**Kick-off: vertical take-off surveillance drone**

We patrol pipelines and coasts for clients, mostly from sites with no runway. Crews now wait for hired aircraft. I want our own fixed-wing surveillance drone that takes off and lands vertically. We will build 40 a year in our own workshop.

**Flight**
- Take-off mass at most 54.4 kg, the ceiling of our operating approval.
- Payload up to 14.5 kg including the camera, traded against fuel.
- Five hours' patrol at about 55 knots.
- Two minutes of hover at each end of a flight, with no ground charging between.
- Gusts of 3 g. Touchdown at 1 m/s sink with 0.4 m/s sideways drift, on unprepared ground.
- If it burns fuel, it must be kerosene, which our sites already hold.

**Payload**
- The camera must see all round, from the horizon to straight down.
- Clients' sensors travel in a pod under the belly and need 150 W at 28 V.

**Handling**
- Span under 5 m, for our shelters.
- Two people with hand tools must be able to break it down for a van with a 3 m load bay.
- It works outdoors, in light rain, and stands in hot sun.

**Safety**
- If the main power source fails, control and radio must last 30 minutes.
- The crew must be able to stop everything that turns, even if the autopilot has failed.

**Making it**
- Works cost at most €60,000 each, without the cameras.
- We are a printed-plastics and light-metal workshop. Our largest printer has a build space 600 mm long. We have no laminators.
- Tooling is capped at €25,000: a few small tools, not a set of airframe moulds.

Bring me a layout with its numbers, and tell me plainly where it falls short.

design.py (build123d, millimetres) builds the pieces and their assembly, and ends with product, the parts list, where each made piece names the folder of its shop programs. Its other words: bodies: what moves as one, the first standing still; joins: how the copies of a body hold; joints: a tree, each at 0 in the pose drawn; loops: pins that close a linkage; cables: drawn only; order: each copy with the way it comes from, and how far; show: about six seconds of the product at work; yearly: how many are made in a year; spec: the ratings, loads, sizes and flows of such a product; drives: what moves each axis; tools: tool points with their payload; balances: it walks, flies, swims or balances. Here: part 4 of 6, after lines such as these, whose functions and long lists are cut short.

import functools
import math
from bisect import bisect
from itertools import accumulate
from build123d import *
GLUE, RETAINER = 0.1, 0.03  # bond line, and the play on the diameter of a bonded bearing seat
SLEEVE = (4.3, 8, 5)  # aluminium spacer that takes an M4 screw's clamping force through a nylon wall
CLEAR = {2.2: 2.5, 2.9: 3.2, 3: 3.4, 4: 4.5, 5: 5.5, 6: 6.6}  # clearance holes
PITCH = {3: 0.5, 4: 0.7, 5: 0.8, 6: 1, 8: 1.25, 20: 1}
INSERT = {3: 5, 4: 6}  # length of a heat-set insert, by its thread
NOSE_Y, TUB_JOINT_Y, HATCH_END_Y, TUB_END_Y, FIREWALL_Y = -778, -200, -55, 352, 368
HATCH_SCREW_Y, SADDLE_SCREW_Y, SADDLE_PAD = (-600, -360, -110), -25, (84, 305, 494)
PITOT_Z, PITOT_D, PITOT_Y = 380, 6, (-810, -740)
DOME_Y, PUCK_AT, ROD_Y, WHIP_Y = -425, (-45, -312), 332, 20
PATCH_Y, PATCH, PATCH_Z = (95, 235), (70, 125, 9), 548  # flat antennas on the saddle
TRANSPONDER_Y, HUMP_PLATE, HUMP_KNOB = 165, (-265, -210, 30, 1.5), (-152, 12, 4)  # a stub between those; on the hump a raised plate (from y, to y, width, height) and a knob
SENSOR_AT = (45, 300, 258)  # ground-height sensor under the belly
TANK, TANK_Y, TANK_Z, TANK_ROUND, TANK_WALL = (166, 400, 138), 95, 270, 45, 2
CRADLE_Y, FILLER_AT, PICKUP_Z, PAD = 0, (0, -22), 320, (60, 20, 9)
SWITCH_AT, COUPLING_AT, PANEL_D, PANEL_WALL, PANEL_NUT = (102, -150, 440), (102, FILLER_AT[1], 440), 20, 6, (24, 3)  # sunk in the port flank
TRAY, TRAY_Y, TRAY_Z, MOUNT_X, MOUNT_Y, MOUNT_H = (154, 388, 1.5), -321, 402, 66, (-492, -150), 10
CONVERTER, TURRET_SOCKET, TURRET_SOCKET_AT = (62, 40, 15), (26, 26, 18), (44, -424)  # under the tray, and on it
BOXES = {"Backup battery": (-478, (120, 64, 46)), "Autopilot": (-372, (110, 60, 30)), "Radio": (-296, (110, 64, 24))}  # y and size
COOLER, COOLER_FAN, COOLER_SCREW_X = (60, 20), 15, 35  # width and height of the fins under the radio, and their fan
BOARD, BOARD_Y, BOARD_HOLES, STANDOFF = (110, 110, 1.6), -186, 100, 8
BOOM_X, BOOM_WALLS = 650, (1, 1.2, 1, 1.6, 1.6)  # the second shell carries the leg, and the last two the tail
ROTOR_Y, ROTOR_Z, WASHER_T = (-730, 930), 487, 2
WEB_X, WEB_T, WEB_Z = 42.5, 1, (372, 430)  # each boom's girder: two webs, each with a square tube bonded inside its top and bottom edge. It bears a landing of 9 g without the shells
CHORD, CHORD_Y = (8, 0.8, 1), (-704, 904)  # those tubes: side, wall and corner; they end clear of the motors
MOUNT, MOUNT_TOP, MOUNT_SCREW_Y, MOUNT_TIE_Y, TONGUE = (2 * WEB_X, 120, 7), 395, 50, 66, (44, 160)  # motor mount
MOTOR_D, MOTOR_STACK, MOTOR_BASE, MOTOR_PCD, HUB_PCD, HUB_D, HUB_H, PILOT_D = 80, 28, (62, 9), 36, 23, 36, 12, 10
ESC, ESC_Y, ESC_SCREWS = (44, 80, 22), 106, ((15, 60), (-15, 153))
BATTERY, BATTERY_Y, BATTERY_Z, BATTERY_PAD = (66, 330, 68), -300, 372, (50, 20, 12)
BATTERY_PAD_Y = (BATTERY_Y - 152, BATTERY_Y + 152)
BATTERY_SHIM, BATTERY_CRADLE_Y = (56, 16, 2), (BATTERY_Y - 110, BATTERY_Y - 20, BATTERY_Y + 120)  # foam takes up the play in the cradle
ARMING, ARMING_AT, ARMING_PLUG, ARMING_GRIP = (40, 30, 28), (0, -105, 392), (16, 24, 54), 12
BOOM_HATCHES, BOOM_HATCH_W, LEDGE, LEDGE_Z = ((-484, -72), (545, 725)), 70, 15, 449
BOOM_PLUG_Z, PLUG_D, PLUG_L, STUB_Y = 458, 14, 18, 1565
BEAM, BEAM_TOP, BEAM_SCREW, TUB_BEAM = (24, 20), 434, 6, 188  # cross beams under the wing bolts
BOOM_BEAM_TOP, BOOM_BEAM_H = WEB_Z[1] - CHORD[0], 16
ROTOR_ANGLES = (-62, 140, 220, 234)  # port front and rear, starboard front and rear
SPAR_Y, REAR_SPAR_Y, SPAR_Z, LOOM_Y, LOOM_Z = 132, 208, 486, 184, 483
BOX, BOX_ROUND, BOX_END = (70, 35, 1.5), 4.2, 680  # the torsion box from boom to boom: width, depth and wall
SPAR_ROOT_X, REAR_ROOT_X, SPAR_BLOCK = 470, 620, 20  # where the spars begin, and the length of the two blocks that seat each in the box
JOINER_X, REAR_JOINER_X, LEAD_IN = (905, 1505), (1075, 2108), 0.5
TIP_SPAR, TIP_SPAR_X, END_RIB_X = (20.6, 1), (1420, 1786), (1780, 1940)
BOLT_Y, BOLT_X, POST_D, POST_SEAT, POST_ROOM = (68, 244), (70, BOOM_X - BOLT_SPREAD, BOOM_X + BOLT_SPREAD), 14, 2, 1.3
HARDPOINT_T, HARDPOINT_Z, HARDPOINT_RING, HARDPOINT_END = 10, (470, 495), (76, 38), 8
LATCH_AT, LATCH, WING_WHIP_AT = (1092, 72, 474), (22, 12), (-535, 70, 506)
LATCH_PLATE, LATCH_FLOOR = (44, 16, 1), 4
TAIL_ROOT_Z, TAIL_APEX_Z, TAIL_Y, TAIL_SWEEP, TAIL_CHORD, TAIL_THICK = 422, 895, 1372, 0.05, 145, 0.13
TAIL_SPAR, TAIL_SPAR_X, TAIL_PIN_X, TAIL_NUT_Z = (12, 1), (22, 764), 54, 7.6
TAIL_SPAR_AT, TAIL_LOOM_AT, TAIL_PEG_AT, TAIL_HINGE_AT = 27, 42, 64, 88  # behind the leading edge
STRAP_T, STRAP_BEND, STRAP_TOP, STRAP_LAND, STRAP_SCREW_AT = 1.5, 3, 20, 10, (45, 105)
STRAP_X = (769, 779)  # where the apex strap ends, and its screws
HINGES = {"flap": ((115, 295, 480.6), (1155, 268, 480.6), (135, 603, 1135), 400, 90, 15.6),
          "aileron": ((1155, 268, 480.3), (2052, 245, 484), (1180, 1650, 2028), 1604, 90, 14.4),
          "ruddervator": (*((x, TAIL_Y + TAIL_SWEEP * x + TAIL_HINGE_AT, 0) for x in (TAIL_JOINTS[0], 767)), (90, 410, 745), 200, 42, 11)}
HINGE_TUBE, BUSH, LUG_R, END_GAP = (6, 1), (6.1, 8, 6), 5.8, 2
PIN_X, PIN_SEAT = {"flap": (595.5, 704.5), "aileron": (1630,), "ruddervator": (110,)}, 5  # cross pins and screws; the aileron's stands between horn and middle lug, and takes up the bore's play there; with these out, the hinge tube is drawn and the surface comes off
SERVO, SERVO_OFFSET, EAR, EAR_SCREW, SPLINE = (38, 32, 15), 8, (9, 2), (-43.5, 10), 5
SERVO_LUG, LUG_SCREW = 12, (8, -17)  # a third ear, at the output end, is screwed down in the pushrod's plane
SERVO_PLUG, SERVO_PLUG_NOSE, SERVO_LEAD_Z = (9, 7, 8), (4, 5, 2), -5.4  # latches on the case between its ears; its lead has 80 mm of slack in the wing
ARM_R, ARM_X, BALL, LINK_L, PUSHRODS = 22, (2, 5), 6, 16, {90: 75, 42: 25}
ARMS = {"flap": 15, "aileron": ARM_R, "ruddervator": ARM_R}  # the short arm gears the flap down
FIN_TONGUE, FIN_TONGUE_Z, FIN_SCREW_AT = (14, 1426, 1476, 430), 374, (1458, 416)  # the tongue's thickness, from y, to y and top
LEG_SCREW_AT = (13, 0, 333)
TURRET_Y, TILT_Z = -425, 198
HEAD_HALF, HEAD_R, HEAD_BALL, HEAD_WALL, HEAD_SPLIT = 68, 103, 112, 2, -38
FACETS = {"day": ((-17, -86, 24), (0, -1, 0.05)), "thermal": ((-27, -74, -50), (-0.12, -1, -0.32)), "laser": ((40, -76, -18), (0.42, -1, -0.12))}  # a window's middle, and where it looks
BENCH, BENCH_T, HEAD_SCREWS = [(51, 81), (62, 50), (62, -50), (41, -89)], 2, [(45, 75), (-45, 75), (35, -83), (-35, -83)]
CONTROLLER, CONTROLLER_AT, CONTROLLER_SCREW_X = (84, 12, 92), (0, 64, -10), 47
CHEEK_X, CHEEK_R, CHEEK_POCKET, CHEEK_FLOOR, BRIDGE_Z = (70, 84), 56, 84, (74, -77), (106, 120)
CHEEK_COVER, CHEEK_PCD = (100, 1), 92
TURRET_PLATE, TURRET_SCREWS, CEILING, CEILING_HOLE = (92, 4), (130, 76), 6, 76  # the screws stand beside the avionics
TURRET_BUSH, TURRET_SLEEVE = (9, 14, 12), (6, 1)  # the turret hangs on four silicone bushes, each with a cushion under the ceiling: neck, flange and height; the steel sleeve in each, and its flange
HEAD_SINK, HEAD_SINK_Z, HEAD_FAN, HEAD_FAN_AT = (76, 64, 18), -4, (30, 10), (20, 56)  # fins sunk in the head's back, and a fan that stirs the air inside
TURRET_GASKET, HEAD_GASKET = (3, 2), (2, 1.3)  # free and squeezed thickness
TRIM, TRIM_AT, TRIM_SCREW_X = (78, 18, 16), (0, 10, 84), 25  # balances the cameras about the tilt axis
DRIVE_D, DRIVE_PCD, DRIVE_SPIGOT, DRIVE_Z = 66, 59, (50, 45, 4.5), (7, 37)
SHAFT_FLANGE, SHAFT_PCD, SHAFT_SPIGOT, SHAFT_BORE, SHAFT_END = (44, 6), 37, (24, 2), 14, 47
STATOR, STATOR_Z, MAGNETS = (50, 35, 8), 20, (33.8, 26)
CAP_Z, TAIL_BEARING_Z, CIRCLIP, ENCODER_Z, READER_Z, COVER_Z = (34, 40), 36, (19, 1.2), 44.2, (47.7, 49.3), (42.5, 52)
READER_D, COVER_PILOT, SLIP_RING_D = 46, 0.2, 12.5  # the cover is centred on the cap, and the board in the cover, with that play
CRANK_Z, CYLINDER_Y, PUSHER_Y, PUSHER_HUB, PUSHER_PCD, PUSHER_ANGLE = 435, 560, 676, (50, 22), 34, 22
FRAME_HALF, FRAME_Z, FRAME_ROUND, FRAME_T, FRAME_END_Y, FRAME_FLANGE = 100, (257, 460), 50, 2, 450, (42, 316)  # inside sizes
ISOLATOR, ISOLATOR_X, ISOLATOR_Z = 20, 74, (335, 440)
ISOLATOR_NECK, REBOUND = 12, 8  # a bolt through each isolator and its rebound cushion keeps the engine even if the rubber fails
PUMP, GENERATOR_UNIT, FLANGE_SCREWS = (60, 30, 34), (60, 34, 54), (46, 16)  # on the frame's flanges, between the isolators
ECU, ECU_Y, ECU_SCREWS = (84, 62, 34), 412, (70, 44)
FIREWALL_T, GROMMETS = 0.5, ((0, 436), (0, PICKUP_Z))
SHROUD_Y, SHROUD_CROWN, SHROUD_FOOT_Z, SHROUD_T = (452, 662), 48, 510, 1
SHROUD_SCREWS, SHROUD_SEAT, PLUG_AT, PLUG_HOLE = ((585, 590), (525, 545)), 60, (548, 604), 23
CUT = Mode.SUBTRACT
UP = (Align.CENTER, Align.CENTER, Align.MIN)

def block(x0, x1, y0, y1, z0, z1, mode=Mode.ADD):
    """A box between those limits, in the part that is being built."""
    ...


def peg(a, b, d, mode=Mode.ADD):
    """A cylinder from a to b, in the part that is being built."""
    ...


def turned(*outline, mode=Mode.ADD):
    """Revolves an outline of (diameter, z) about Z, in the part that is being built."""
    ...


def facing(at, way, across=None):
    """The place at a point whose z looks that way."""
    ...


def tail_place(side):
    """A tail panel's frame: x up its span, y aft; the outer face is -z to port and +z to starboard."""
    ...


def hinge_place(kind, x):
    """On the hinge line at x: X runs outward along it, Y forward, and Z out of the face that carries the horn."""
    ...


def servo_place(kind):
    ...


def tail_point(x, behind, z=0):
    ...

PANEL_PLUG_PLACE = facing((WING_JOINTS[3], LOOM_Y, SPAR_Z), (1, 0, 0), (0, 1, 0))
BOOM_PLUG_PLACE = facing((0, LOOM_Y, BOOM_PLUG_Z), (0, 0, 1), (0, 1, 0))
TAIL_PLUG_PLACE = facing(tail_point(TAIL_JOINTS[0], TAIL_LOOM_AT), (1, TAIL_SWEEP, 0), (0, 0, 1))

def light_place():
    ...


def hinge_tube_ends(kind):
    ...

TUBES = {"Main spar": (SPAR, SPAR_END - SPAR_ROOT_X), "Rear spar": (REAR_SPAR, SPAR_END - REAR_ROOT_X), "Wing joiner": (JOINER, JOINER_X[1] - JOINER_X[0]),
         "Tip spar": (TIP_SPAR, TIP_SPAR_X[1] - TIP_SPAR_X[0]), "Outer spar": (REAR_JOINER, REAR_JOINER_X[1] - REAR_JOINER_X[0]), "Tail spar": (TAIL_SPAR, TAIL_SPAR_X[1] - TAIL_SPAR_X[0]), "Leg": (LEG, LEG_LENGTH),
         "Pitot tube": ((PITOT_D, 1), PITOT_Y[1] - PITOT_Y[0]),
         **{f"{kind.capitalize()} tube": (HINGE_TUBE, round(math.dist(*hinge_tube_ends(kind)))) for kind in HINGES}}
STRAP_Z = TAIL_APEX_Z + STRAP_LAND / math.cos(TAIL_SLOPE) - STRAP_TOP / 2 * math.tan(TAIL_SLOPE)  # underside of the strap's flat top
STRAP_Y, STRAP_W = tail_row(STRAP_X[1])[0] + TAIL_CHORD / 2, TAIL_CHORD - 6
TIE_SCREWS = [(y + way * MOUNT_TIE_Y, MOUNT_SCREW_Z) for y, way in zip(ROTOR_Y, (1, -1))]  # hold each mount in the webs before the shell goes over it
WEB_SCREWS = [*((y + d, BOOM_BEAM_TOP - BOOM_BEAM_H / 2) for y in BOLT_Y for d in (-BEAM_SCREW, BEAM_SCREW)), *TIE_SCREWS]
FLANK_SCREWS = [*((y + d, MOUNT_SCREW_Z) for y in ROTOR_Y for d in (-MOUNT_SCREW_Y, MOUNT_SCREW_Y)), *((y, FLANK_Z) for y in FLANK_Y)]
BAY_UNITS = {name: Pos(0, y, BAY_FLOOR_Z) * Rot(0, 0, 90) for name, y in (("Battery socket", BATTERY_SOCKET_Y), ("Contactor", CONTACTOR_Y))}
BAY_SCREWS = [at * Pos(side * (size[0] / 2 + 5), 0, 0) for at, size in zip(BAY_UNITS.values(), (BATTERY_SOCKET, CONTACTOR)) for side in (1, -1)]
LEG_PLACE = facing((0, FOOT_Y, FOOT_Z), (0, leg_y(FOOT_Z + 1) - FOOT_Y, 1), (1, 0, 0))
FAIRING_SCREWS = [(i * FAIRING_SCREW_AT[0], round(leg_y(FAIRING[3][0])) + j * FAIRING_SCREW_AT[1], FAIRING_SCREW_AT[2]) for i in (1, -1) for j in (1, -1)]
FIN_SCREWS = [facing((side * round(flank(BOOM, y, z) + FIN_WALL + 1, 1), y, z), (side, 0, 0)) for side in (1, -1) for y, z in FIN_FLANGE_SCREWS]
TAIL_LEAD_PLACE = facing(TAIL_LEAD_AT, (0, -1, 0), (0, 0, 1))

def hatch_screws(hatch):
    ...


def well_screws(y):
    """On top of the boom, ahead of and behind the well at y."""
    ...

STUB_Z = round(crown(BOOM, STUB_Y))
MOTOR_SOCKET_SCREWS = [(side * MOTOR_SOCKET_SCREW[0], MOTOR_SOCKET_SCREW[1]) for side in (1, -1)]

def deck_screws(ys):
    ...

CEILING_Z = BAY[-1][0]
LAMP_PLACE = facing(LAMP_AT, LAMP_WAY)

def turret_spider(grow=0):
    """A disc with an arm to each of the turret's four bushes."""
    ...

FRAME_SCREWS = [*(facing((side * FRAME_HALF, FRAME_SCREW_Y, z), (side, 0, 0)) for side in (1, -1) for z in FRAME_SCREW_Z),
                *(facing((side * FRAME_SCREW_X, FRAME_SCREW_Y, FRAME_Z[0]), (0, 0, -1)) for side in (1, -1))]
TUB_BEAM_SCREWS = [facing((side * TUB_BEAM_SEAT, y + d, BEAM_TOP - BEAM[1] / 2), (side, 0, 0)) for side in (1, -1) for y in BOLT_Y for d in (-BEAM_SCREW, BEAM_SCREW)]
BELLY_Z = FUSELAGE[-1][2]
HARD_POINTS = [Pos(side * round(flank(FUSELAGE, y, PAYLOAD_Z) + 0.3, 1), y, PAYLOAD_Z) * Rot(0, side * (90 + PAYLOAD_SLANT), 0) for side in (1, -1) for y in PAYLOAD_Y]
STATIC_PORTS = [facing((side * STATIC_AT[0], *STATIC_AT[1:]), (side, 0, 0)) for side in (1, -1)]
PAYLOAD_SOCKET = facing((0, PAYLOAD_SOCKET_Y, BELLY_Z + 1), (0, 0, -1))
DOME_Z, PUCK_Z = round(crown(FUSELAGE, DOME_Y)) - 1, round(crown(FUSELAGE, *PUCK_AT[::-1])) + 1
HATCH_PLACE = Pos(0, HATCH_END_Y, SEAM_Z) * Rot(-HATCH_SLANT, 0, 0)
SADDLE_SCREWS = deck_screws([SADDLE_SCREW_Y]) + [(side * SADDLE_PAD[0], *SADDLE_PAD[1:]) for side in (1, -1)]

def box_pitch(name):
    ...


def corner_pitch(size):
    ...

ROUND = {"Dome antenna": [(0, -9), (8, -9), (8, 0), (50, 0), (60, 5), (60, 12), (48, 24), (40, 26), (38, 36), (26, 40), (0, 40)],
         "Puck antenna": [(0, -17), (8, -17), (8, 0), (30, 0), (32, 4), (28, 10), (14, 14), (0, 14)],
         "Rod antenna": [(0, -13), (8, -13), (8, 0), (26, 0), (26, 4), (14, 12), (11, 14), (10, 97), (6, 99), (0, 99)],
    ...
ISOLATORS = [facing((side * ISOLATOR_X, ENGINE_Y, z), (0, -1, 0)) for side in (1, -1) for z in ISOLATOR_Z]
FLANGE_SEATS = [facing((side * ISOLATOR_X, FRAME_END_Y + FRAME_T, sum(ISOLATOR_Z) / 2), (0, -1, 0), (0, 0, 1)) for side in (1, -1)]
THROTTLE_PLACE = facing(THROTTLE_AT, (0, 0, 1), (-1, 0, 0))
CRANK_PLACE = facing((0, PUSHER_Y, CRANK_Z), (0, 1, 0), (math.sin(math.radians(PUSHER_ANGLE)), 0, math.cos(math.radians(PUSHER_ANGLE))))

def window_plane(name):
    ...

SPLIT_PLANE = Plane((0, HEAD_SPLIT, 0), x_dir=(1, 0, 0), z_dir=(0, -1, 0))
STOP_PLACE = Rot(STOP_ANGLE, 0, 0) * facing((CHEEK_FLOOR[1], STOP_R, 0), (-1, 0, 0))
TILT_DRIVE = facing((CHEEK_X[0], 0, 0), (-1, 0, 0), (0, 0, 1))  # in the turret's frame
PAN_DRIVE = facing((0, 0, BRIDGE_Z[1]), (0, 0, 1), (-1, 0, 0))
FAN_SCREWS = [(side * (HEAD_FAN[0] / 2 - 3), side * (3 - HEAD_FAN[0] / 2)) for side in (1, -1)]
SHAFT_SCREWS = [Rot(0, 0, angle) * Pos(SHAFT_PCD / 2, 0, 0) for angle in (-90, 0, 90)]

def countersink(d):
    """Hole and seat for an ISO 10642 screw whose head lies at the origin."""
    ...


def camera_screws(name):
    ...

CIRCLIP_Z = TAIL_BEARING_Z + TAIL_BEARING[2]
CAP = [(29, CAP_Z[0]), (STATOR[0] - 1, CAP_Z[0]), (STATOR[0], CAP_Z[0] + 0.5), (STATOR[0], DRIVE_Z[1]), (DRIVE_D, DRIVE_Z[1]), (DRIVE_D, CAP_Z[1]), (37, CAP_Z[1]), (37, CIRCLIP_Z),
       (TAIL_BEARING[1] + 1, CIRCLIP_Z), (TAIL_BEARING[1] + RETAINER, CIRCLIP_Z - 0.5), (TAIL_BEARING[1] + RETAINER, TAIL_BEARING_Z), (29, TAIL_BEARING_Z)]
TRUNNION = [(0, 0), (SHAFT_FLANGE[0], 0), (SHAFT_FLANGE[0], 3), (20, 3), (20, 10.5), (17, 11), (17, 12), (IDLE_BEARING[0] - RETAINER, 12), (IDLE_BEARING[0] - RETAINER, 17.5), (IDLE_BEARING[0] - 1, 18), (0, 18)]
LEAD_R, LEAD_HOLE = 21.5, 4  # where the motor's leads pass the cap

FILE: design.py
def make_drive_cap():
    with BuildPart() as cap:
        turned(*CAP)
        with Locations((0, 0, CAP_Z[1])):
            with PolarLocations(DRIVE_PCD / 2, 4):
                Hole(CLEAR[3] / 2, 3)
            with Locations((0, LEAD_R)):
                Hole(LEAD_HOLE / 2, 6)
    return cap.part


def make_drive_cover():
    (flange, top), skirt, pocket = COVER_Z, DRIVE_D + COVER_PILOT, READER_D + COVER_PILOT
    with BuildPart() as cover:
        turned((48, CAP_Z[1]), (skirt, CAP_Z[1]), (skirt, CAP_Z[1] - 2), (skirt + 1, CAP_Z[1] - 2.5), (DRIVE_D + 3.5, CAP_Z[1] - 2.5), (DRIVE_D + 3.5, flange), (52, flange), (52, top),
               (SHAFT_BORE + COVER_PILOT, top), (SHAFT_BORE + COVER_PILOT, READER_Z[1]), (pocket, READER_Z[1]), (pocket, READER_Z[0]), (48, READER_Z[0] - 1))
        with Locations((0, 0, flange)), PolarLocations(DRIVE_PCD / 2, 4):
            Hole(CLEAR[3] / 2, 3)
        with Locations((0, -18, top)):
            Hole(3, 3)
    return cover.part


def make_trunnion():
    with BuildPart() as trunnion:
        turned(*TRUNNION)
        with Locations(SHAFT_SCREWS):
            Cylinder(CLEAR[2.9] / 2, 3, align=UP, mode=CUT)
    return trunnion.part


def make_turret_plate():
    """z = 0 is its underside."""
    with BuildPart() as plate:
        with BuildSketch() as outline:
            add(turret_spider())
            fillet([v for v in outline.vertices() if Vector(v).length < TURRET_PLATE[0] / 2 + 1 and abs(v.Y) > 1], 5)
            Circle(DRIVE_SPIGOT[0] / 2 + GLUE, mode=CUT)
            with GridLocations(*TURRET_SCREWS, 2, 2):
                Circle(2, mode=CUT)  # tapped M4
        extrude(amount=TURRET_PLATE[1])
        with Locations(Rot(180, 0, 0)), PolarLocations(DRIVE_PCD / 2, 4, 45):
            countersink(3)
    return plate.part


def make_turret_gasket():
    with BuildPart() as gasket:
        with BuildSketch():
            Circle(TURRET_PLATE[0] / 2)
            Circle(CEILING_HOLE / 2 + 1, mode=CUT)
        extrude(amount=TURRET_GASKET[0])
    return gasket.part


ROUND |= {"Torque motor stator": [(STATOR[1], 0), (STATOR[1] + 2, 0), (STATOR[1] + 2, -4), (46, -4), (46, 0), (STATOR[0], 0), (STATOR[0], STATOR[2]), (46, STATOR[2]), (46, STATOR[2] + 4),
                                  (STATOR[1] + 2, STATOR[2] + 4), (STATOR[1] + 2, STATOR[2]), (STATOR[1], STATOR[2])],
          "Slip ring stator": [(0, -22), (SLIP_RING_D, -22), (SLIP_RING_D, -2), (SHAFT_BORE, -2), (SHAFT_BORE, 0), (24, 0), (24, 2.5), (0, 2.5)],
          "Slip ring rotor": [(0, -30), (SHAFT_BORE - GLUE, -30), (SHAFT_BORE - GLUE, -22.2), (0, -22.2)]}


# ---------------------------------------------------------------- Servos, links and standard parts

def make_servo_case():
    """The output is at the origin, along +x; the ears lie in its middle plane."""
    long, wide, thick = SERVO
    with BuildPart() as case:
        with BuildSketch(Plane.YZ), Locations((-SERVO_OFFSET, 0)):
            RectangleRounded(wide, thick, 2)
        extrude(amount=-long)
        with BuildSketch(Plane.XY), Locations((-long, -SERVO_OFFSET)):
            Rectangle(2 * EAR[0], wide - 2)
            Rectangle(2 * EAR[0], SERVO_PLUG[1] + 2, mode=CUT)
            with Locations([(EAR_SCREW[0] + long, y) for y in (-EAR_SCREW[1], EAR_SCREW[1])]):
                Circle(CLEAR[2.9] / 2, mode=CUT)
        extrude(amount=EAR[1] / 2, both=True)
        with BuildSketch(Plane.XY):
            with Locations((0, LUG_SCREW[1])):
                RectangleRounded(2 * SERVO_LUG, SERVO_LUG, 3)
            with Locations(LUG_SCREW):
                Circle(CLEAR[2.9] / 2, mode=CUT)
        extrude(amount=EAR[1] / 2, both=True)
        with Locations((-long, -SERVO_OFFSET, 0)):  # its receptacle
            Box(2 * SERVO_PLUG_NOSE[0], *SERVO_PLUG_NOSE[1:], mode=CUT)
        peg((-8, 0, 0), (0, 0, 0), SPLINE + 0.06, CUT)
    return case.part


def make_servo_plug():
    """Its lead leaves to one side of its contacts."""
    long, wide, high = SERVO_PLUG
    with BuildPart() as plug:
        block(-SERVO[0] - long, -SERVO[0], -wide / 2, wide / 2, EAR[1] / 2 - high, EAR[1] / 2)
        with Locations((-SERVO[0], 0, 0)):
            Box(*SERVO_PLUG_NOSE, align=(Align.MIN, Align.CENTER, Align.CENTER))
    return plug.part


def make_servo_output():
    with BuildPart() as output:
        peg((-7.9, 0, 0), (ARM_X[1], 0, 0), SPLINE)
        peg((ARM_X[1] - 7, 0, 0), (ARM_X[1], 0, 0), 3, CUT)
    return output.part


def servo_arm(reach):
    with BuildPart(mode=Mode.PRIVATE) as arm:
        with BuildSketch(Plane.YZ.offset(ARM_X[0])):
            Polygon((5, 0), (3.6, reach), (-3.6, reach), (-5, 0), align=None)
            Circle(5)
            Circle(SPLINE / 2, mode=CUT)
            with Locations((0, reach)):
                Circle(3.6)
                Circle(1.5, mode=CUT)
        extrude(amount=ARM_X[1] - ARM_X[0])
    return arm.part


def make_link_end():
    """Its ball turns about z; the tapped shank points along +x."""
    with BuildPart() as end:
        Cylinder(4.5, 4)
        peg((3, 0, 0), (LINK_L, 0, 0), 5)
        Sphere(BALL / 2 + 0.03, mode=CUT)
        peg((LINK_L - 9, 0, 0), (LINK_L, 0, 0), 3, CUT)
    return end.part


def make_link_ball():
    with BuildPart() as ball:
        Sphere(BALL / 2)
        Cylinder(2.15, BALL)
        Cylinder(1.5, BALL, mode=CUT)
    return ball.part


CLIP_LUG, CLIP_BACK, CLIP_HOLE, CLIP_GAP = 4, 2.6, 2, 3.6  # DIN 471


def make_circlip():
    inner, across = CIRCLIP[0] / 2, CLIP_GAP / 2 + CLIP_LUG / 2
    with BuildPart() as clip:
        with BuildSketch() as flat:
            with Locations((0, 0.2 * CLIP_BACK)):
                Circle(inner + 0.8 * CLIP_BACK)  # it thins toward its lugs
            with Locations((-across, -0.6 * inner), (across, -0.6 * inner)):
                Rectangle(CLIP_LUG, inner + CLIP_LUG, align=(Align.CENTER, Align.MAX))
            Circle(inner + CLIP_LUG, mode=Mode.INTERSECT)
            Circle(inner, mode=CUT)
            Rectangle(CLIP_GAP, inner + 2 * CLIP_LUG, align=(Align.CENTER, Align.MAX), mode=CUT)
            fillet(flat.vertices(), 0.15 * CLIP_BACK)
            down = math.sqrt((inner + CLIP_LUG - CLIP_HOLE) ** 2 - across**2)
            with Locations((-across, -down), (across, -down)):
                Circle(CLIP_HOLE / 2, mode=CUT)
        extrude(amount=CIRCLIP[1])
    return clip.part


def ring(bore, outside, length):
    with BuildPart(mode=Mode.PRIVATE) as part:
        turned((bore, 0), (outside, 0), (outside, length), (bore, length))
    return part.part


def race(size, inner):
    """One ring of a ball bearing."""
    bore, outside, wide = size
    middle = bore + 0.32 * (outside - bore)
    seat, land, way = (bore, middle, 0.6) if inner else (outside, middle + 0.1, -0.6)
    return sleeve((land, 0), (seat + way, 0), (seat, 0.3), (seat, wide - 0.3), (seat + way, wide), (land, wide))


def screw(standard, d, length):
    """The origin lies where its head bears, and the shank points to -z."""
    head = {"ISO4762": [(d, 0), (1.5 * d + 1, 0), (1.5 * d + 1, 0.9 * d), (1.3 * d + 1, d), (0, d)],
            "ISO7380": [(d, 0), (min(1.9 * d, 10.5), 0), (min(1.9 * d, 10.5), 0.08 * d), (1.5 * d, 0.36 * d), (0.8 * d, 0.55 * d), (0, 0.55 * d)],
            "ISO10642": [(d, -0.62 * d), (2.24 * d, 0), (0, 0)],
            "TAPPING": [(d, 0), (1.9 * d, 0), (1.9 * d, 0.45 * d), (1.25 * d, 0.83 * d), (0, 0.83 * d)]}[standard]
    tip = [(0.2 * d, -length), (d, 0.8 * d - length)] if standard == "TAPPING" else [(0.77 * d, -length), (d, 0.12 * d - length)]
    with BuildPart(mode=Mode.PRIVATE) as part:
        turned((0, -length), *tip, *head)
        with BuildSketch(Plane.XY.offset(head[-1][1])):
            if standard == "TAPPING":
                Rectangle(d, 0.25 * d)
                Rectangle(0.25 * d, d)
            else:
                RegularPolygon((0.41 if standard == "ISO4762" else 0.32) * d, 6, major_radius=False)
        extrude(amount=-0.4 * d, mode=CUT)
    return part.part


def nut(d, flats, high):
    with BuildPart(mode=Mode.PRIVATE) as part:
        with BuildSketch():
            RegularPolygon(flats / 2, 6, major_radius=False)
            Circle(d / 2, mode=CUT)
        extrude(amount=high)
    return part.part


def sleeve(*outline):
    """An insert, clinch nut or threaded rod, from its outline."""
    with BuildPart(mode=Mode.PRIVATE) as part:
        turned(*outline)
    return part.part


# ---------------------------------------------------------------- Where each copy lies

SIDES = (1, -1)
HERE = Location()
DOWN = Rot(180, 0, 0)
TURRET = Pos(0, TURRET_Y, TILT_Z)
DRIVES = [TURRET * PAN_DRIVE, TURRET * TILT_DRIVE]
BOOMS = [Pos(side * BOOM_X, 0, 0) for side in SIDES]
MOUNTS = [boom * Pos(0, y, MOUNT_TOP) * Rot(0, 0, turn) for boom in BOOMS for y, turn in zip(ROTOR_Y, (0, 180))]
ROTORS = [Pos(mount.position) * Rot(0, 0, angle) for mount, angle in zip(MOUNTS, ROTOR_ANGLES)]
HUBS = [rotor * Pos(0, 0, ROTOR_Z - MOUNT_TOP) for rotor in ROTORS]
TAIL = tail_place(1)
FIREWALL = facing((0, FIREWALL_Y + FIREWALL_T, 0), (0, -1, 0), (1, 0, 0))
TRUNNION_PLACE = TURRET * facing((CHEEK_FLOOR[1] - 3, 0, 0), (1, 0, 0), (0, 0, 1))
IDLE_PLACE = TURRET * facing((-HEAD_HALF, 0, 0), (1, 0, 0))
CHEEKS = [TURRET * facing((side * (CHEEK_X[1] - CHEEK_COVER[1]), 0, 0), (side, 0, 0), (0, 0, 1)) for side in SIDES]
PLATE_Z = CEILING_Z - TURRET_GASKET[1] - TURRET_PLATE[1]
BOARD_Z = TRAY_Z + STANDOFF
TANK_TOP = TANK_Z + TANK[2]
SHIM_Z = BATTERY_Z + BATTERY_SHIM[1] / 2 + 2


def lifted(places, z):
    return [at * Pos(0, 0, z) for at in places]


def circle_of(at, pcd, start=45):
    """Four places on a circle about that one."""
    return [at * Rot(0, 0, start + 90 * k) * Pos(pcd / 2, 0, 0) for k in range(4)]


def corners_of(at, x, y):
    return [at * Pos(i * x / 2, j * y / 2, 0) for i in SIDES for j in SIDES]


def both(*places, flip_z=False):
    """Those places to port, then their twins to starboard, for a piece that is the same turned over in y, or in z."""
    def twin(v):
        return Vector(-v.X, v.Y, v.Z)

    return [*places, *(facing(twin(p.origin), twin(p.z_dir) * (-1 if flip_z else 1), twin(p.x_dir)) for p in map(Plane, places))]


def on_booms(*places):
    return [boom * at for boom in BOOMS for at in places]


def across(x, y=0, z=0):
    """A place whose z runs to port and whose x runs aft."""
    return facing((x, y, z), (1, 0, 0), (0, 1, 0))


def on_flanks(x, spots):
    """On both flanks of a boom, looking outward."""
    return on_booms(*(facing((side * x, y, z), (side, 0, 0)) for side in SIDES for y, z in spots))


def panel_of(kind):
    return TAIL if kind == "ruddervator" else HERE


def linkage(kind):
    """The port servo's and hinge's frames, and the two ends of the pushrod, each looking along it."""
    servo, hinge = panel_of(kind) * servo_place(kind), panel_of(kind) * hinge_place(kind, HINGES[kind][3])
    a, b = ((at * Pos(ARM_X[1] + BALL / 2, 0, reach)).position for at, reach in ((servo, ARMS[kind]), (hinge, ARM_R)))
    return servo, hinge, facing(a, Plane(hinge).x_dir, b - a), facing(b, Plane(hinge).x_dir, a - b)


def hinge_tube_place(kind):
    a, b = hinge_tube_ends(kind)
    return panel_of(kind) * facing(a, b - a, Plane(hinge_place(kind, 0)).z_dir)


def pushrod_place(kind):
    rod = HINGES[kind][4]
    return linkage(kind)[2] * facing(((rod - PUSHRODS[rod]) / 2, 0, 0), (-1, 0, 0))


SERVOS = [linkage(kind)[0] for kind in HINGES]
LINK_ENDS = [at for kind in HINGES for at in linkage(kind)[2:]]
EARS = [Pos(EAR_SCREW[0], d - SERVO_OFFSET, 0) for d in (-EAR_SCREW[1], EAR_SCREW[1])]
WING_BOLTS = [Pos(side * x, y, 0) for xs in (BOLT_X[:1], BOLT_X[1:]) for side in SIDES for x in xs for y in BOLT_Y]  # fuselage, port boom, starboard boom
STRAP_SEATS = both(*(TAIL * Pos(tail_point(STRAP_X[1], behind, -STRAP_LAND)) * DOWN for behind in STRAP_SCREW_AT))
WHIPS = [Pos(WING_WHIP_AT), Pos(0, WHIP_Y, PATCH_Z), Pos(0, STRAP_Y + STRAP_W / 4, STRAP_Z + STRAP_T)]
TRAY_SEATS = [Pos(side * MOUNT_X, y, TRAY_Z - MOUNT_H) for y in MOUNT_Y for side in SIDES]
BOARD_SEATS = corners_of(Pos(0, BOARD_Y, TRAY_Z), BOARD_HOLES, BOARD_HOLES)
BOOM_HATCH_SCREWS = [at for hatch in BOOM_HATCHES for at in hatch_screws(hatch)]
DOME, PUCK, ROD = Pos(0, DOME_Y, DOME_Z - 2), Pos(*PUCK_AT, PUCK_Z), Pos(0, ROD_Y, BELLY_Z + 1) * DOWN
FIN_SEAT = across(BOOM_X + FIN_TONGUE[0] / 2, *FIN_SCREW_AT)
HEAD_BOARD = TURRET * facing(Vector(CONTROLLER_AT) + (0, CONTROLLER[1] / 2, 0), (0, -1, 0), (1, 0, 0))
BENCH_PLACE = TURRET * SPLIT_PLANE.location
TRIM_PLACE = TURRET * facing(Vector(TRIM_AT) + (0, TRIM[1] / 2, 0), (0, -1, 0), (1, 0, 0))
FAN_PLACE = BENCH_PLACE * Pos(*HEAD_FAN_AT) * DOWN
TURRET_SEATS = corners_of(Pos(0, TURRET_Y, CEILING_Z), *TURRET_SCREWS)
COOLER_PLACE = Pos(0, BOXES["Radio"][0], TRAY_Z + TRAY[2]) * DOWN
CONVERTER_PLACE = Pos(0, BOARD_Y, TRAY_Z) * DOWN
TURRET_SOCKET_PLACE = Pos(*TURRET_SOCKET_AT, TRAY_Z + TRAY[2])
LATCH_SEATS = both(Pos(LATCH_AT) * DOWN)
SWITCH, COUPLING = across(*SWITCH_AT), across(*COUPLING_AT)
HANDED = ["inner wing", "boom wing", "mid wing", "outer wing", "end wing", "wing tip", "inner flap", "outer flap", "inner aileron", "outer aileron"]
HANDED_TAIL = ["lower tail", "upper tail", "lower ruddervator", "upper ruddervator"]
HANDS = {1: "Port", -1: "Starboard"}

PLACES = {
    # Fuselage
    **{name: [HERE] for name in ("Aft tub", "Nose tub", "Saddle cover", "Fuel tank")},
    "Nose hatch": [HATCH_PLACE],
    "Deck insert": [Pos(at) for at in deck_screws(HATCH_SCREW_Y) + SADDLE_SCREWS],
    "Deck screw": lifted([Pos(at) for at in deck_screws(HATCH_SCREW_Y) + SADDLE_SCREWS], 3),
    "Fuselage beam": [Pos(0, y, BEAM_TOP) for y in BOLT_Y],
    "Beam sleeve": lifted(TUB_BEAM_SCREWS, -SLEEVE[2]),
    "Beam screw": TUB_BEAM_SCREWS,
    "Payload insert": HARD_POINTS,
    "Payload screw": HARD_POINTS,
    "Payload socket": [PAYLOAD_SOCKET],
    "Static port": STATIC_PORTS,
    "Filler": [Pos(*FILLER_AT, TANK_TOP)],
    "Fuel pickup": [facing((0, TANK_Y + TANK[1] / 2, PICKUP_Z), (0, 1, 0))],
    "Tank pad": [Pos(0, y, TANK_TOP) for y in BOLT_Y],
    "Refuel coupling": [COUPLING],
    "Main switch": [SWITCH],
    "Switch barrel": [SWITCH],
    "Panel nut": [at * Pos(0, 0, -PANEL_WALL) * DOWN for at in (COUPLING, SWITCH, PAYLOAD_SOCKET)],
    "Firewall": [FIREWALL],
    "Grommet": [FIREWALL * Pos(*at, FIREWALL_T) * DOWN for at in GROMMETS],
    "Pitot tube": [facing((0, PITOT_Y[0], PITOT_Z), (0, 1, 0), (0, 0, -1))],
    "Nose lamp": [LAMP_PLACE],
    "Height sensor": [Pos(SENSOR_AT) * DOWN],
    "Dome antenna": [DOME],
    "Puck antenna": [PUCK],
    "Rod antenna": [ROD],
    "Antenna nut": [DOME * Pos(0, 0, -3) * DOWN, PUCK * Pos(0, 0, -11) * DOWN, ROD * Pos(0, 0, -7) * DOWN],
    "Patch antenna": [Pos(0, y, PATCH_Z) for y in PATCH_Y],
    "Transponder antenna": [Pos(0, TRANSPONDER_Y, PATCH_Z)],
    "Whip antenna": WHIPS,
    "Whip insert": WHIPS[:2],
    "Whip nut": [WHIPS[2] * Pos(0, 0, -STRAP_T) * DOWN],
    # Avionics
    "Tray": [Pos(0, 0, TRAY_Z)],
    "Tray insert": TRAY_SEATS,
    "Tray mount": TRAY_SEATS,
    "Tray screw": lifted(TRAY_SEATS, MOUNT_H + TRAY[2]),
    **{name: [Pos(0, y, TRAY_Z + TRAY[2])] for name, (y, _) in BOXES.items()},
    "Avionics screw": [at for name, (y, _) in BOXES.items() for at in corners_of(Pos(0, y, TRAY_Z) * DOWN, *box_pitch(name))],
    "Radio cooler": [COOLER_PLACE],
    "Cooler screw": [COOLER_PLACE * Pos(side * COOLER_SCREW_X, 0, 3) for side in SIDES],
    "Backup converter": [CONVERTER_PLACE],
    "Converter screw": corners_of(Pos(0, BOARD_Y, TRAY_Z + TRAY[2]), *corner_pitch(CONVERTER)),
    "Turret socket": [TURRET_SOCKET_PLACE],
    "Turret socket screw": corners_of(Pos(*TURRET_SOCKET_AT, TRAY_Z) * DOWN, *corner_pitch(TURRET_SOCKET)),
    "Turret plug": lifted([TURRET_SOCKET_PLACE], TURRET_SOCKET[2]),
    "Standoff": BOARD_SEATS,
    "Power board": [Pos(0, BOARD_Y, BOARD_Z)],
    "Board screw": lifted(BOARD_SEATS, STANDOFF + BOARD[2]),
    # Engine bay
    **{name: [HERE] for name in ("Engine frame", "Engine", "Muffler", "Plug cap", "Shroud")},
    "Frame insert": FRAME_SCREWS,
    "Frame screw": lifted(FRAME_SCREWS, FRAME_T),
    "Engine isolator": ISOLATORS,
    "Rebound cushion": lifted(ISOLATORS, ISOLATOR + FRAME_T),
    "Isolator screw": lifted(ISOLATORS, ISOLATOR + FRAME_T + REBOUND),
    "Fuel pump": FLANGE_SEATS[:1],
    "Generator controller": FLANGE_SEATS[1:],
    "Flange screw": [at for seat in FLANGE_SEATS for at in corners_of(seat * Pos(0, 0, -FRAME_T) * DOWN, *FLANGE_SCREWS)],
    "Engine controller": [Pos(0, ECU_Y, FRAME_Z[0])],
    "Engine controller screw": corners_of(Pos(0, ECU_Y, FRAME_Z[0] - FRAME_T) * DOWN, *ECU_SCREWS),
    "Crankshaft": [CRANK_PLACE],
    "Throttle spindle": [THROTTLE_PLACE],
    "Throttle screw": lifted([THROTTLE_PLACE * ear for ear in EARS], EAR[1] / 2),
    "Shroud screw": both(*(across(SHROUD_SEAT + SHROUD_T, *at) for at in SHROUD_SCREWS)),
    "Pusher propeller": [CRANK_PLACE * Pos(0, 0, PUSHER_HUB[1]) * DOWN],
    "Pusher washer": lifted([CRANK_PLACE], PUSHER_HUB[1]),
    "Pusher screw": lifted(circle_of(CRANK_PLACE, PUSHER_PCD), PUSHER_HUB[1] + WASHER_T),
    # Wing
    **{name: [HERE] for name in ("Wing centre", *(f"{hand} {piece}" for hand in HANDS.values() for piece in HANDED))},
    "Torsion box": [across(-BOX_END, SPAR_Y, SPAR_Z)],
    "Main spar": both(across(SPAR_ROOT_X, SPAR_Y, SPAR_Z)),
    "Spar block": both(*(across(x, SPAR_Y, SPAR_Z) for x in (SPAR_ROOT_X + 2, BOX_END - SPAR_BLOCK))),
    "Rear spar": both(across(REAR_ROOT_X, REAR_SPAR_Y, SPAR_Z)),
    "Wing joiner": both(across(JOINER_X[0], SPAR_Y, SPAR_Z)),
    "Tip spar": both(across(TIP_SPAR_X[0], SPAR_Y, SPAR_Z)),
    "Outer spar": both(across(REAR_JOINER_X[0], REAR_SPAR_Y, SPAR_Z)),
    "Hardpoint": [across(side * x - HARDPOINT_T / 2) for side in SIDES for x in BOLT_X],

    "Loom sleeve": [across(side * x - HARDPOINT_T / 2, LOOM_Y, LOOM_Z) for side in SIDES for x in BOLT_X],
    "Wing post": lifted(WING_BOLTS[:4], BEAM_TOP - POST_SEAT),
    "Boom post": lifted(WING_BOLTS[4:], BOOM_BEAM_TOP - POST_SEAT),
    "Wing bolt": lifted(WING_BOLTS[:4], HARDPOINT_Z[1]),
    "Boom bolt": lifted(WING_BOLTS[4:], HARDPOINT_Z[1]),
    "Latch insert": LATCH_SEATS,
    "Latch plate": lifted(LATCH_SEATS, LATCH_FLOOR),
    "Latch screw": lifted(LATCH_SEATS, LATCH_FLOOR + LATCH_PLATE[2]),
    **{name: both(PANEL_PLUG_PLACE) for name in ("Panel socket", "Panel plug")},
    **{name: on_booms(BOOM_PLUG_PLACE) for name in ("Boom socket", "Boom plug")},
    "Socket cushion": lifted(on_booms(BOOM_PLUG_PLACE), -PLUG_L),
    "Tip light": both(light_place()),
    # Tail
    **{f"{HANDS[side]} {piece}": [tail_place(side)] for side in SIDES for piece in HANDED_TAIL},
    "Tail spar": both(TAIL * facing(tail_point(TAIL_SPAR_X[0], TAIL_SPAR_AT), (1, TAIL_SWEEP, 0), (0, 0, 1))),
    "Tail pin": both(TAIL * Pos(tail_point(TAIL_PIN_X, TAIL_SPAR_AT, 1 - STRAP_LAND)) * DOWN),
    "Tail nut": both(TAIL * Pos(tail_point(TAIL_PIN_X, TAIL_SPAR_AT, TAIL_NUT_Z))),
    **{name: both(TAIL * TAIL_PLUG_PLACE) for name in ("Tail socket", "Tail plug")},
    **{name: on_booms(TAIL_LEAD_PLACE) for name in ("Tail lead socket", "Tail lead plug")},
    "Apex strap": [Pos(0, STRAP_Y, STRAP_Z)],
    "Strap insert": STRAP_SEATS,
    "Strap screw": lifted(STRAP_SEATS, STRAP_T),
    # Hinges, servos and links: flap, aileron and ruddervator to port, the same to starboard, then the throttle
    **{f"{kind.capitalize()} tube": both(hinge_tube_place(kind)) for kind in HINGES},
    "Hinge bush": both(*(panel_of(kind) * hinge_place(kind, x) * across(-BUSH[2] / 2) for kind in HINGES for x in HINGES[kind][2])),
    "Hinge screw": both(*(panel_of(kind) * hinge_place(kind, x) * Pos(0, 0, PIN_SEAT) for kind in ("aileron", "ruddervator") for x in PIN_X[kind])),
    "Flap rib": both(*(hinge_place("flap", x) * across(0) for x in PIN_X["flap"])),
    "Flap pin": both(*(hinge_place("flap", x) for x in PIN_X["flap"])),
    "Horn": both(*(linkage(kind)[1] * across(sum(ARM_X) / 2) for kind in HINGES), flip_z=True),
    "Servo case": [*both(*SERVOS, flip_z=True), THROTTLE_PLACE],
    "Servo output": [*both(*SERVOS, flip_z=True), THROTTLE_PLACE],
    "Flap arm": both(SERVOS[0]),
    "Servo arm": both(*SERVOS[1:]),
    "Arm screw": both(*(servo * across(ARM_X[1]) for servo in SERVOS)),
    "Servo cover": both(*(servo * Pos(0, -SERVO_OFFSET, 0) for servo in SERVOS)),
    "Servo screw": lifted(both(*(servo * ear for servo in SERVOS for ear in EARS)), 2.5),
    "Servo insert": lifted(both(*(servo * Pos(*LUG_SCREW) for servo in SERVOS)), -EAR[1] / 2),
    "Lug screw": lifted(both(*(servo * Pos(*LUG_SCREW) for servo in SERVOS)), EAR[1] / 2),
    "Servo plug": [*both(*(servo * Pos(0, -SERVO_OFFSET, 0) for servo in SERVOS)), THROTTLE_PLACE * Pos(0, -SERVO_OFFSET, 0) * DOWN],
    "Link end": both(*LINK_ENDS),
    "Link ball": both(*LINK_ENDS),
    "Link screw": lifted(both(*LINK_ENDS), BALL / 2),
    "Link nut": both(*(at * across(LINK_L) for at in LINK_ENDS)),
    "Wing pushrod": both(pushrod_place("flap"), pushrod_place("aileron")),
    "Tail pushrod": both(pushrod_place("ruddervator")),
    # Booms
    **{name: BOOMS for name in ("Boom nose", "Battery bay", "Boom saddle", "Boom rear", "Battery hatch", "Service hatch", "Fin", "Leg fairing")},
    "Port tail cone": BOOMS[:1],
    "Starboard tail cone": BOOMS[1:],
    "Boom web": on_booms(across(WEB_X), across(-WEB_X - WEB_T)),
    "Boom chord": on_booms(*(facing((side * (WEB_X - CHORD[0] / 2), CHORD_Y[0], z), (0, 1, 0), (1, 0, 0)) for side in SIDES for z in (WEB_Z[0] + CHORD[0] / 2, WEB_Z[1] - CHORD[0] / 2))),
    "Clinch nut": [at * DOWN for at in on_flanks(WEB_X, FLANK_SCREWS[4:])],
    "Boom beam": on_booms(*(Pos(0, y, BOOM_BEAM_TOP) for y in BOLT_Y)),
    "Web screw": on_flanks(WEB_X + WEB_T, WEB_SCREWS[:4]),
    "Tie screw": on_flanks(WEB_X + WEB_T, TIE_SCREWS),
    "Mount sleeve": on_flanks(WEB_X + WEB_T, FLANK_SCREWS[:4]),
    "Mount screw": on_flanks(WEB_X + WEB_T + SLEEVE[2], FLANK_SCREWS[:4]),
    "Flank sleeve": on_flanks(WEB_X + WEB_T, FLANK_SCREWS[4:]),
    "Flank screw": on_flanks(WEB_X + WEB_T + SLEEVE[2], FLANK_SCREWS[4:]),
    "Well screw": on_booms(*(Pos(at) for y in ROTOR_Y for at in well_screws(y))),
    "Motor mount": MOUNTS,
    "Motor controller": MOUNTS,
    "Controller screw": [mount * Pos(x, y, 2) for mount in MOUNTS for x, y in ESC_SCREWS],
    "Motor socket": MOUNTS,
    "Motor socket screw": [mount * Pos(x, y, -MOUNT[2] - 2) * DOWN for mount in MOUNTS for x, y in MOTOR_SOCKET_SCREWS],
    "Motor plug": MOUNTS,
    "Lift motor stator": MOUNTS,
    "Lift motor bell": ROTORS,
    "Motor screw": [at for mount in MOUNTS for at in circle_of(mount * Pos(0, 0, -MOUNT[2]) * DOWN, MOTOR_PCD)],
    "Clockwise rotor": [HUBS[0], HUBS[3]],
    "Anticlockwise rotor": [HUBS[1], HUBS[2]],
    "Rotor washer": lifted(HUBS, HUB_H),
    "Rotor screw": lifted([at for hub in HUBS for at in circle_of(hub, HUB_PCD)], HUB_H + WASHER_T),
    "Lift battery": on_booms(Pos(0, BATTERY_Y, BATTERY_Z)),
    "Battery pad": on_booms(*(Pos(0, y, BATTERY_Z + BATTERY[2]) for y in BATTERY_PAD_Y)),
    "Battery shim": on_booms(*(facing((side * BATTERY[0] / 2, y, sum(WEB_Z) / 2), (side, 0, 0), (0, 0, 1)) for side in SIDES for y in BATTERY_CRADLE_Y[::2]),
                             *(facing((0, BATTERY_Y + side * BATTERY[1] / 2, SHIM_Z), (0, side, 0), (1, 0, 0)) for side in SIDES)),
    **{name: on_booms(at) for name, at in BAY_UNITS.items()},
    "Bay screw": lifted(on_booms(*BAY_SCREWS), 3),
    "Arming socket": on_booms(Pos(ARMING_AT)),
    "Arming plug": on_booms(Pos(ARMING_AT) * Pos(0, 0, ARMING[2] - ARMING_GRIP)),
    "Arming socket screw": on_booms(*(Pos(ARMING_AT) * Pos(side * (ARMING[0] / 2 + 5), 0, 3) for side in SIDES)),
    "Hatch insert": on_booms(*(Pos(x, y, LEDGE_Z) for x, y, _ in BOOM_HATCH_SCREWS)),
    "Hatch screw": on_booms(*map(Pos, BOOM_HATCH_SCREWS)),
    "Leg": on_booms(LEG_PLACE),
    "Leg screw": on_booms(LEG_PLACE * across(*LEG_SCREW_AT)),
    "Foot": on_booms(LEG_PLACE),
    "Fairing screw": on_booms(*(Pos(at) * DOWN for at in FAIRING_SCREWS)),
    "Fin flange screw": on_booms(*FIN_SCREWS),
    "Fin insert": both(FIN_SEAT),
    "Fin screw": lifted(both(FIN_SEAT), 6),
    "Stub antenna": on_booms(Pos(0, STUB_Y, STUB_Z + 1)),
    # Turret; of the drives' pieces, pan comes first
    **{name: [TURRET] for name in ("Yoke", "Head front", "Head rear", "Day camera", "Thermal camera", "Rangefinder")},
    **{f"{name.capitalize()} window": [TURRET * window_plane(name).location] for name in FACETS},
    "Optical bench": [BENCH_PLACE],
    "Head gasket": [BENCH_PLACE],
    "Trim weight": [TRIM_PLACE],
    "Trim screw": [TRIM_PLACE * Pos(side * TRIM_SCREW_X, 0, TRIM[1]) for side in SIDES],
    "Stop insert": [TURRET * STOP_PLACE],
    "Stop screw": [TURRET * STOP_PLACE],
    "Camera screw": [BENCH_PLACE * Pos(*at) * DOWN for name in FACETS for at in camera_screws(name)],
    "Head screw": [BENCH_PLACE * Pos(*at, -5) * DOWN for at in HEAD_SCREWS],
    "Head fan": [FAN_PLACE],
    "Fan screw": [FAN_PLACE * Pos(*at, HEAD_FAN[1]) for at in FAN_SCREWS],
    "Head heat sink": [TURRET * facing((0, CONTROLLER_AT[1] + CONTROLLER[1] / 2, HEAD_SINK_Z), (0, 1, 0), (1, 0, 0))],
    "Head controller": [HEAD_BOARD],
    "Head controller screw": [HEAD_BOARD * Pos(side * CONTROLLER_SCREW_X, 0, 3) for side in SIDES],
    **{name: DRIVES for name in ("Drive shaft", "Drive housing", "Drive cap", "Drive cover")},
    **{name: lifted(DRIVES, z) for z, names in ((DRIVE_Z[0], ("Main bearing inner ring", "Main bearing outer ring")), (TAIL_BEARING_Z, ("Tail bearing inner ring", "Tail bearing outer ring")),
                                                (STATOR_Z, ("Torque motor stator", "Torque motor rotor")), (CIRCLIP_Z, ("Circlip",)), (ENCODER_Z, ("Encoder ring",)), (READER_Z[0], ("Drive board",))) for name in names},
    "Lead sleeve": [drive * Pos(0, LEAD_R, CAP_Z[0]) for drive in DRIVES],
    "Cap screw": lifted([at for drive in DRIVES for at in circle_of(drive, DRIVE_PCD, 0)], COVER_Z[0]),
    "Shaft screw": [drive * at * Pos(0, 0, -4) * DOWN for drive in DRIVES for at in SHAFT_SCREWS],
    "Housing screw": circle_of(Pos(0, TURRET_Y, PLATE_Z) * DOWN, DRIVE_PCD) + circle_of(TURRET * across(HEAD_HALF), DRIVE_PCD),
    "Slip ring stator": lifted(DRIVES[:1], COVER_Z[1]),
    "Slip ring rotor": lifted(DRIVES[:1], COVER_Z[1]),
    "Idle bearing inner ring": [IDLE_PLACE],
    "Idle bearing outer ring": [IDLE_PLACE],
    "Trunnion": [TRUNNION_PLACE],
    "Trunnion screw": [TRUNNION_PLACE * at * DOWN for at in SHAFT_SCREWS],
    "Cheek cover": CHEEKS,
    "Cheek screw": lifted([at for cheek in CHEEKS for at in circle_of(cheek, CHEEK_PCD)], CHEEK_COVER[1]),
    "Turret plate": [Pos(0, TURRET_Y, PLATE_Z)],
    "Turret gasket": [Pos(0, TURRET_Y, CEILING_Z - TURRET_GASKET[1])],
    "Turret bush": TURRET_SEATS,
    "Turret cushion": TURRET_SEATS,
    "Turret sleeve": TURRET_SEATS,
    "Turret screw": lifted(TURRET_SEATS, TURRET_BUSH[2] + TURRET_SLEEVE[1]),
}

# Screws, by what they hold: standard, diameter, length
SCREWS = {**dict.fromkeys(("Deck screw", "Strap screw", "Avionics screw", "Cooler screw", "Engine controller screw", "Flange screw", "Camera screw", "Throttle screw", "Motor socket screw"), ("ISO7380", 3, 8)),
          **dict.fromkeys(("Tray screw", "Board screw", "Arm screw", "Lug screw", "Converter screw", "Turret socket screw"), ("ISO7380", 3, 6)),
          "Hatch screw": ("ISO7380", 3, 12),
          "Payload screw": ("ISO7380", 4, 6),
          **dict.fromkeys(("Frame screw", "Shroud screw", "Tie screw"), ("ISO7380", 4, 8)),
          **dict.fromkeys(("Web screw", "Flank screw"), ("ISO7380", 4, 10)),
          **dict.fromkeys(("Latch screw", "Beam screw", "Mount screw", "Fin screw", "Stop screw"), ("ISO7380", 4, 12)),
          "Turret screw": ("ISO7380", 4, 20),
          "Isolator screw": ("ISO4762", 6, 45),
          "Controller screw": ("ISO4762", 3, 8),
          **dict.fromkeys(("Link screw", "Shaft screw"), ("ISO4762", 3, 10)),
          "Cap screw": ("ISO4762", 3, 12),
          "Motor screw": ("ISO4762", 4, 16),
          "Rotor screw": ("ISO4762", 4, 20),
          "Pusher screw": ("ISO4762", 5, 35),
          "Wing bolt": ("ISO4762", 6, 80),
          "Boom bolt": ("ISO4762", 6, 90),
          "Housing screw": ("ISO10642", 3, 10),
          "Cheek screw": ("TAPPING", 2.2, 6.5),
          "Hinge screw": ("TAPPING", 2.2, 9.5),
          "Well screw": ("TAPPING", 2.9, 6.5),
          **dict.fromkeys(("Bay screw", "Servo screw", "Arming socket screw", "Leg screw", "Fairing screw", "Fin flange screw", "Head controller screw", "Trunnion screw"), ("TAPPING", 2.9, 9.5)),
          **dict.fromkeys(("Head screw", "Fan screw"), ("TAPPING", 2.9, 16)),
          "Trim screw": ("TAPPING", 2.9, 25),
          "Tail pin": ("ISO7380", 3, 20)}
INSERTS = {"Deck insert": 3, "Tray insert": 3, "Strap insert": 3, "Hatch insert": 3, "Servo insert": 3, "Whip insert": 4, "Frame insert": 4, "Latch insert": 4, "Fin insert": 4, "Stop insert": 4, "Payload insert": 4}


def insert(d):
    return sleeve((d, -INSERT[d]), (d + 1, -INSERT[d]), (d + 1, 0), (d, 0))


def pushrod(rod):
    length = PUSHRODS[rod]
    return sleeve((0, -length), (2.3, -length), (3, 0.36 - length), (3, 0), (0, 0))


def placed(name, piece):
    return [at * piece for at in PLACES[name]]


# ---------------------------------------------------------------- Pieces, joins and joints

def copies(name, *numbers):
    return [f"{name}-{k}" for k in numbers or range(1, len(PLACES[name]) + 1)]


def every(*names):
    return [copy for name in names for copy in copies(name)]


def share(name, k, parts=2):
    """The copies of that piece which fall to part k, counted from 0: port and starboard, or pan and tilt."""
    count = len(PLACES[name]) // parts
    return copies(name)[k * count:(k + 1) * count]


def one(name, k=0):
    return f"{name}-{k + 1}"


def place_of(copy):
    name, number = copy.rsplit("-", 1)
    return Plane(PLACES[name][int(number) - 1])


def xyz(v):
    return [round(c, 4) + 0.0 for c in Vector(v)]


def made(material, finish, *names):
    return {name: {"folder": name.lower().replace(" ", "_"), "material": material, "finish": finish} for name in names}


def unit(what, material, finish, **grams):
    """The pieces of one bought unit, each with its mass."""
    return {name.replace("_", " "): {"bought": what, "material": material, "finish": finish, "grams": mass} for name, mass in grams.items()}


def thread(d, places, depth, male=False):
    """Threads that run from those places along -z."""
    return [{"male": male, "d": d, "pitch": PITCH[d], "from": xyz(at.position), "to": xyz((at * Pos(0, 0, -depth)).position)} for at in places]


GREY, PALE, BLACK, ALUMINIUM = "#7d858c paint", "#c9cdd0 paint", "black plastic", "aluminium"
ALLOY, STRONG_ALLOY, SHEET_ALLOY = "aluminium 6061-T6", "aluminium 7075-T6", "aluminium 5052-H32"
CARBON = 0.0016  # g/mm3
HANDED_PIECES = [f"{hand} {piece}" for hand in HANDS.values() for piece in (*HANDED, *HANDED_TAIL, "tail cone")]

PIECES = {
    **made("PA12", GREY, "Nose tub", "Aft tub", "Nose hatch", "Saddle cover", "Wing centre", *HANDED_PIECES, "Servo cover",
           "Boom nose", "Battery bay", "Boom saddle", "Boom rear", "Battery hatch", "Service hatch", "Fin", "Leg fairing"),
    **made("PA12", PALE, "Yoke", "Head front", "Head rear"),
    **made("PA12", BLACK, "Drive cover", "Spar block"),
    **made(STRONG_ALLOY, ALUMINIUM, "Torsion box", "Tail spar", "Flap tube", "Aileron tube", "Ruddervator tube", "Hardpoint", "Boom web", "Drive shaft"),
    **made(STRONG_ALLOY, GREY, "Leg"),
    **made(ALLOY, ALUMINIUM, "Wing post", "Boom post", "Boom chord", "Flap rib", "Boom beam", "Fuselage beam", "Motor mount", "Horn", "Drive housing", "Drive cap", "Trunnion", "Turret plate", "Optical bench"),
    **made(ALLOY, "black anodised aluminium", "Rotor washer", "Pusher washer", "Foot"),
    **made(SHEET_ALLOY, ALUMINIUM, "Tray"),
    **made(SHEET_ALLOY, GREY, "Apex strap", "Engine frame", "Shroud"),
    **made(SHEET_ALLOY, PALE, "Cheek cover"),
    **made("stainless steel 304", "stainless steel", "Firewall", "Pitot tube", "Latch plate"),
    **made("HDPE", "white plastic", "Fuel tank"),
    **made("foam", "black foam", "Battery pad", "Battery shim", "Tank pad", "Socket cushion", "Head gasket", "Turret gasket"),
    **made("brass C360", "brass", "Trim weight"),
    **made("FR4", "green", "Power board"),
    **{name: {"bought": f"roll-wrapped high-modulus carbon tube {d:g} x {d - 2 * wall:g}, ground, {length} long", "material": "carbon fibre", "finish": BLACK, "grams": round(math.pi * (d - wall) * wall * length * CARBON)}
       for name, ((d, wall), length) in TUBES.items() if name in ("Main spar", "Rear spar", "Wing joiner", "Tip spar", "Outer spar")},
    **unit("two-stroke heavy-fuel engine, a piston motor of 82 cm3, 3 kW at 5500 rpm, with injection, crank sensor and 500 W starter-generator", ALUMINIUM, ALUMINIUM, Engine=3500, Crankshaft=1450, Throttle_spindle=20, Muffler=880),
    **unit("spark plug cap, screened", "silicone", "black rubber", Plug_cap=40),
    **unit("engine control unit 28 V with ignition coil, pump driver and hard-wired stop input", ALUMINIUM, "black anodised aluminium", Engine_controller=360),
    **unit("starter-generator controller, 28 V 18 A out, cranks on 60 A", ALUMINIUM, "black anodised aluminium", Generator_controller=190),
    **unit("fuel pump 28 V 20 W with filter, 3 bar regulator and shut-off valve", ALUMINIUM, ALUMINIUM, Fuel_pump=150),
    **unit("spin-weld tank fitting with fill and vent barbs, 24 mm", "HDPE", BLACK, Filler=16),
    **unit("spin-weld fuel pickup with weighted dip hose and level sensor, 10 mm", "HDPE", BLACK, Fuel_pickup=25),
    **unit("dry-break refuelling coupling for a panel, M20 x 1, 7 mm barb", ALUMINIUM, "black anodised aluminium", Refuel_coupling=14),
    **unit("sealed key switch for a panel, M20 x 1, three poles 20 A: off, avionics, flight", "brass", "blackened steel", Main_switch=28, Switch_barrel=8),
    **unit("thin panel nut M20 x 1, 24 across flats", "brass", "brass", Panel_nut=4.5),
    **unit("sealed circular socket for a panel, M20 x 1, 2 poles 10 A and Ethernet, with cap", "PBT", BLACK, Payload_socket=12),
    **unit("flush static port 14 mm with 4 mm barb", ALUMINIUM, ALUMINIUM, Static_port=1),
    **unit("fail-safe centre-bonded mount 20 x 20 with steel sleeve for M6, neck 12, to 200 C", "fluorosilicone rubber on steel", "black rubber", Engine_isolator=13),
    **unit("rebound cushion 20 x 8 with steel sleeve and snubbing washer for M6, to 200 C", "fluorosilicone rubber on steel", "black rubber", Rebound_cushion=8),
    **unit("two-part isolating bush 14 x 6, 9 mm hole, 6 mm panel, 25 Hz at 0.7 kg", "silicone", "black rubber", Turret_bush=1.2, Turret_cushion=0.3),
    **unit("flanged spacer for M4, 6 x 14, flange 14 x 1", "stainless steel 304", "stainless steel", Turret_sleeve=2.7),
    **unit("aluminium round spacer M4 x 5, plain, outside 8", ALUMINIUM, ALUMINIUM, Beam_sleeve=0.48, Mount_sleeve=0.48, Flank_sleeve=0.48),
    **unit("rubber buffer mount 10 x 10 M3, stud 5 mm and tapped hole", "rubber NR on steel", "black rubber", Tray_mount=3),
    **unit("rubber grommet for a 20 mm hole, 20 x 15, 0.5 mm panel", "rubber FKM", "black rubber", Grommet=2),
    **unit("nylon cable sleeve 18 x 16.7 x 10", "PA6", BLACK, Loom_sleeve=0.5),
    **unit("nylon cable sleeve 4 x 3.2 x 6", "PA6", BLACK, Lead_sleeve=0.1),
    **unit("carbon pusher propeller 22.5 x 19 inch", "carbon fibre", BLACK, Pusher_propeller=210),
    **unit("carbon propeller 29.5 x 9.5 inch, clockwise", "carbon fibre", BLACK, Clockwise_rotor=135),
    **unit("carbon propeller 29.5 x 9.5 inch, anticlockwise", "carbon fibre", BLACK, Anticlockwise_rotor=135),
    **unit("brushless outrunner motor 7228, 120 KV, 5.3 kW peak, with absolute rotor position sensor", ALUMINIUM, "black anodised aluminium", Lift_motor_stator=595, Lift_motor_bell=390),
    **unit("brushless speed controller 14S 120 A with brake, rotor parking and CAN telemetry", ALUMINIUM, "black anodised aluminium", Motor_controller=170),
    **unit("keyed latching motor socket, 3 poles 120 A and 5 signal poles", "PA6", BLACK, Motor_socket=16),
    **unit("keyed latching motor plug, 3 poles 120 A and 5 signal poles", "PA6", BLACK, Motor_plug=12),
    **unit("lithium polymer battery 14S 51.8 V 8.7 Ah, 450 Wh, sealed, with cell and current monitor on CAN, 50 W balancing charger from 28 V, recessed contacts and fold-flat handle", "lithium cells", "blue plastic", Lift_battery=3050),
    **unit("floating blind-mate battery socket, 2 poles 200 A and 4 poles 3 A", "PA6", BLACK, Battery_socket=37),
    **unit("sealed latching solid-state contactor 60 V 250 A, fed from its own battery, with precharge, CAN, isolated trip input and two 100 A branch fuses", ALUMINIUM, "black anodised aluminium", Contactor=95),
    **unit("lithium-ion battery 6S 21.6 V 5 Ah, 60 A for 10 s, in an aluminium case, with protection, charger and thermistor", ALUMINIUM, ALUMINIUM, Backup_battery=620),
    **unit("buck-boost DC converter, 9 to 36 V in, 27 V 10 A out", ALUMINIUM, ALUMINIUM, Backup_converter=85),
    **unit("touch-proof drained arming socket 200 A with spring contacts", "PA6", BLACK, Arming_socket=45),
    **unit("arming plug with 200 A fuse and finger grip", "PA6", "red plastic", Arming_plug=35),
    **unit("autopilot with inertial sensors, GNSS, compass, air data, two CAN lines and two open-drain outputs, 9 to 36 V 6 W", ALUMINIUM, "black anodised aluminium", Autopilot=220),
    **unit("data and video radio, L, S and C band, with Ethernet switch and stop relay, 9 to 36 V 30 W", ALUMINIUM, ALUMINIUM, Radio=280),
    **unit("heat sink 60 x 60 x 20 with fan 24 V 2 W, 0.7 K/W", ALUMINIUM, "black anodised aluminium", Radio_cooler=110),
    **unit("heat sink 76 x 64 x 18, 2.5 K/W in still air", ALUMINIUM, "black anodised aluminium", Head_heat_sink=84),
    **unit("fan 30 x 30 x 10, 12 V 1 W", "PBT", BLACK, Head_fan=8),
    **unit("radar height sensor 9 to 36 V 2 W", "PBT", BLACK, Height_sensor=25),
    **unit("LED landing lamp 28 V 6 W", "PC", "clear", Nose_lamp=18),
    **unit("LED position light 28 V 1 W", "PC", "clear", Tip_light=1),
    **unit("satellite antenna, dome, M8 stud", "ASA", PALE, Dome_antenna=95),
    **unit("GNSS antenna, puck, M8 stud", "ASA", BLACK, Puck_antenna=20),
    **unit("C band rod antenna, M8 stud", "ASA", BLACK, Rod_antenna=28),
    **unit("S band patch antenna", "ASA", GREY, Patch_antenna=60),
    **unit("UHF whip antenna, M4 stud", "stainless steel", "blackened steel", Whip_antenna=8),
    **unit("L band stub antenna", "ASA", BLACK, Stub_antenna=5),
    **unit("transponder stub antenna", "ASA", PALE, Transponder_antenna=6),
    **unit("keyed floating blind-mate socket, 12 crimp poles and 2 coax, 14 mm", "PBT", BLACK, Panel_socket=5, Boom_socket=5),
    **unit("keyed floating blind-mate plug, 12 crimp poles and 2 coax, 14 mm", "PBT", BLACK, Panel_plug=5, Boom_plug=5),
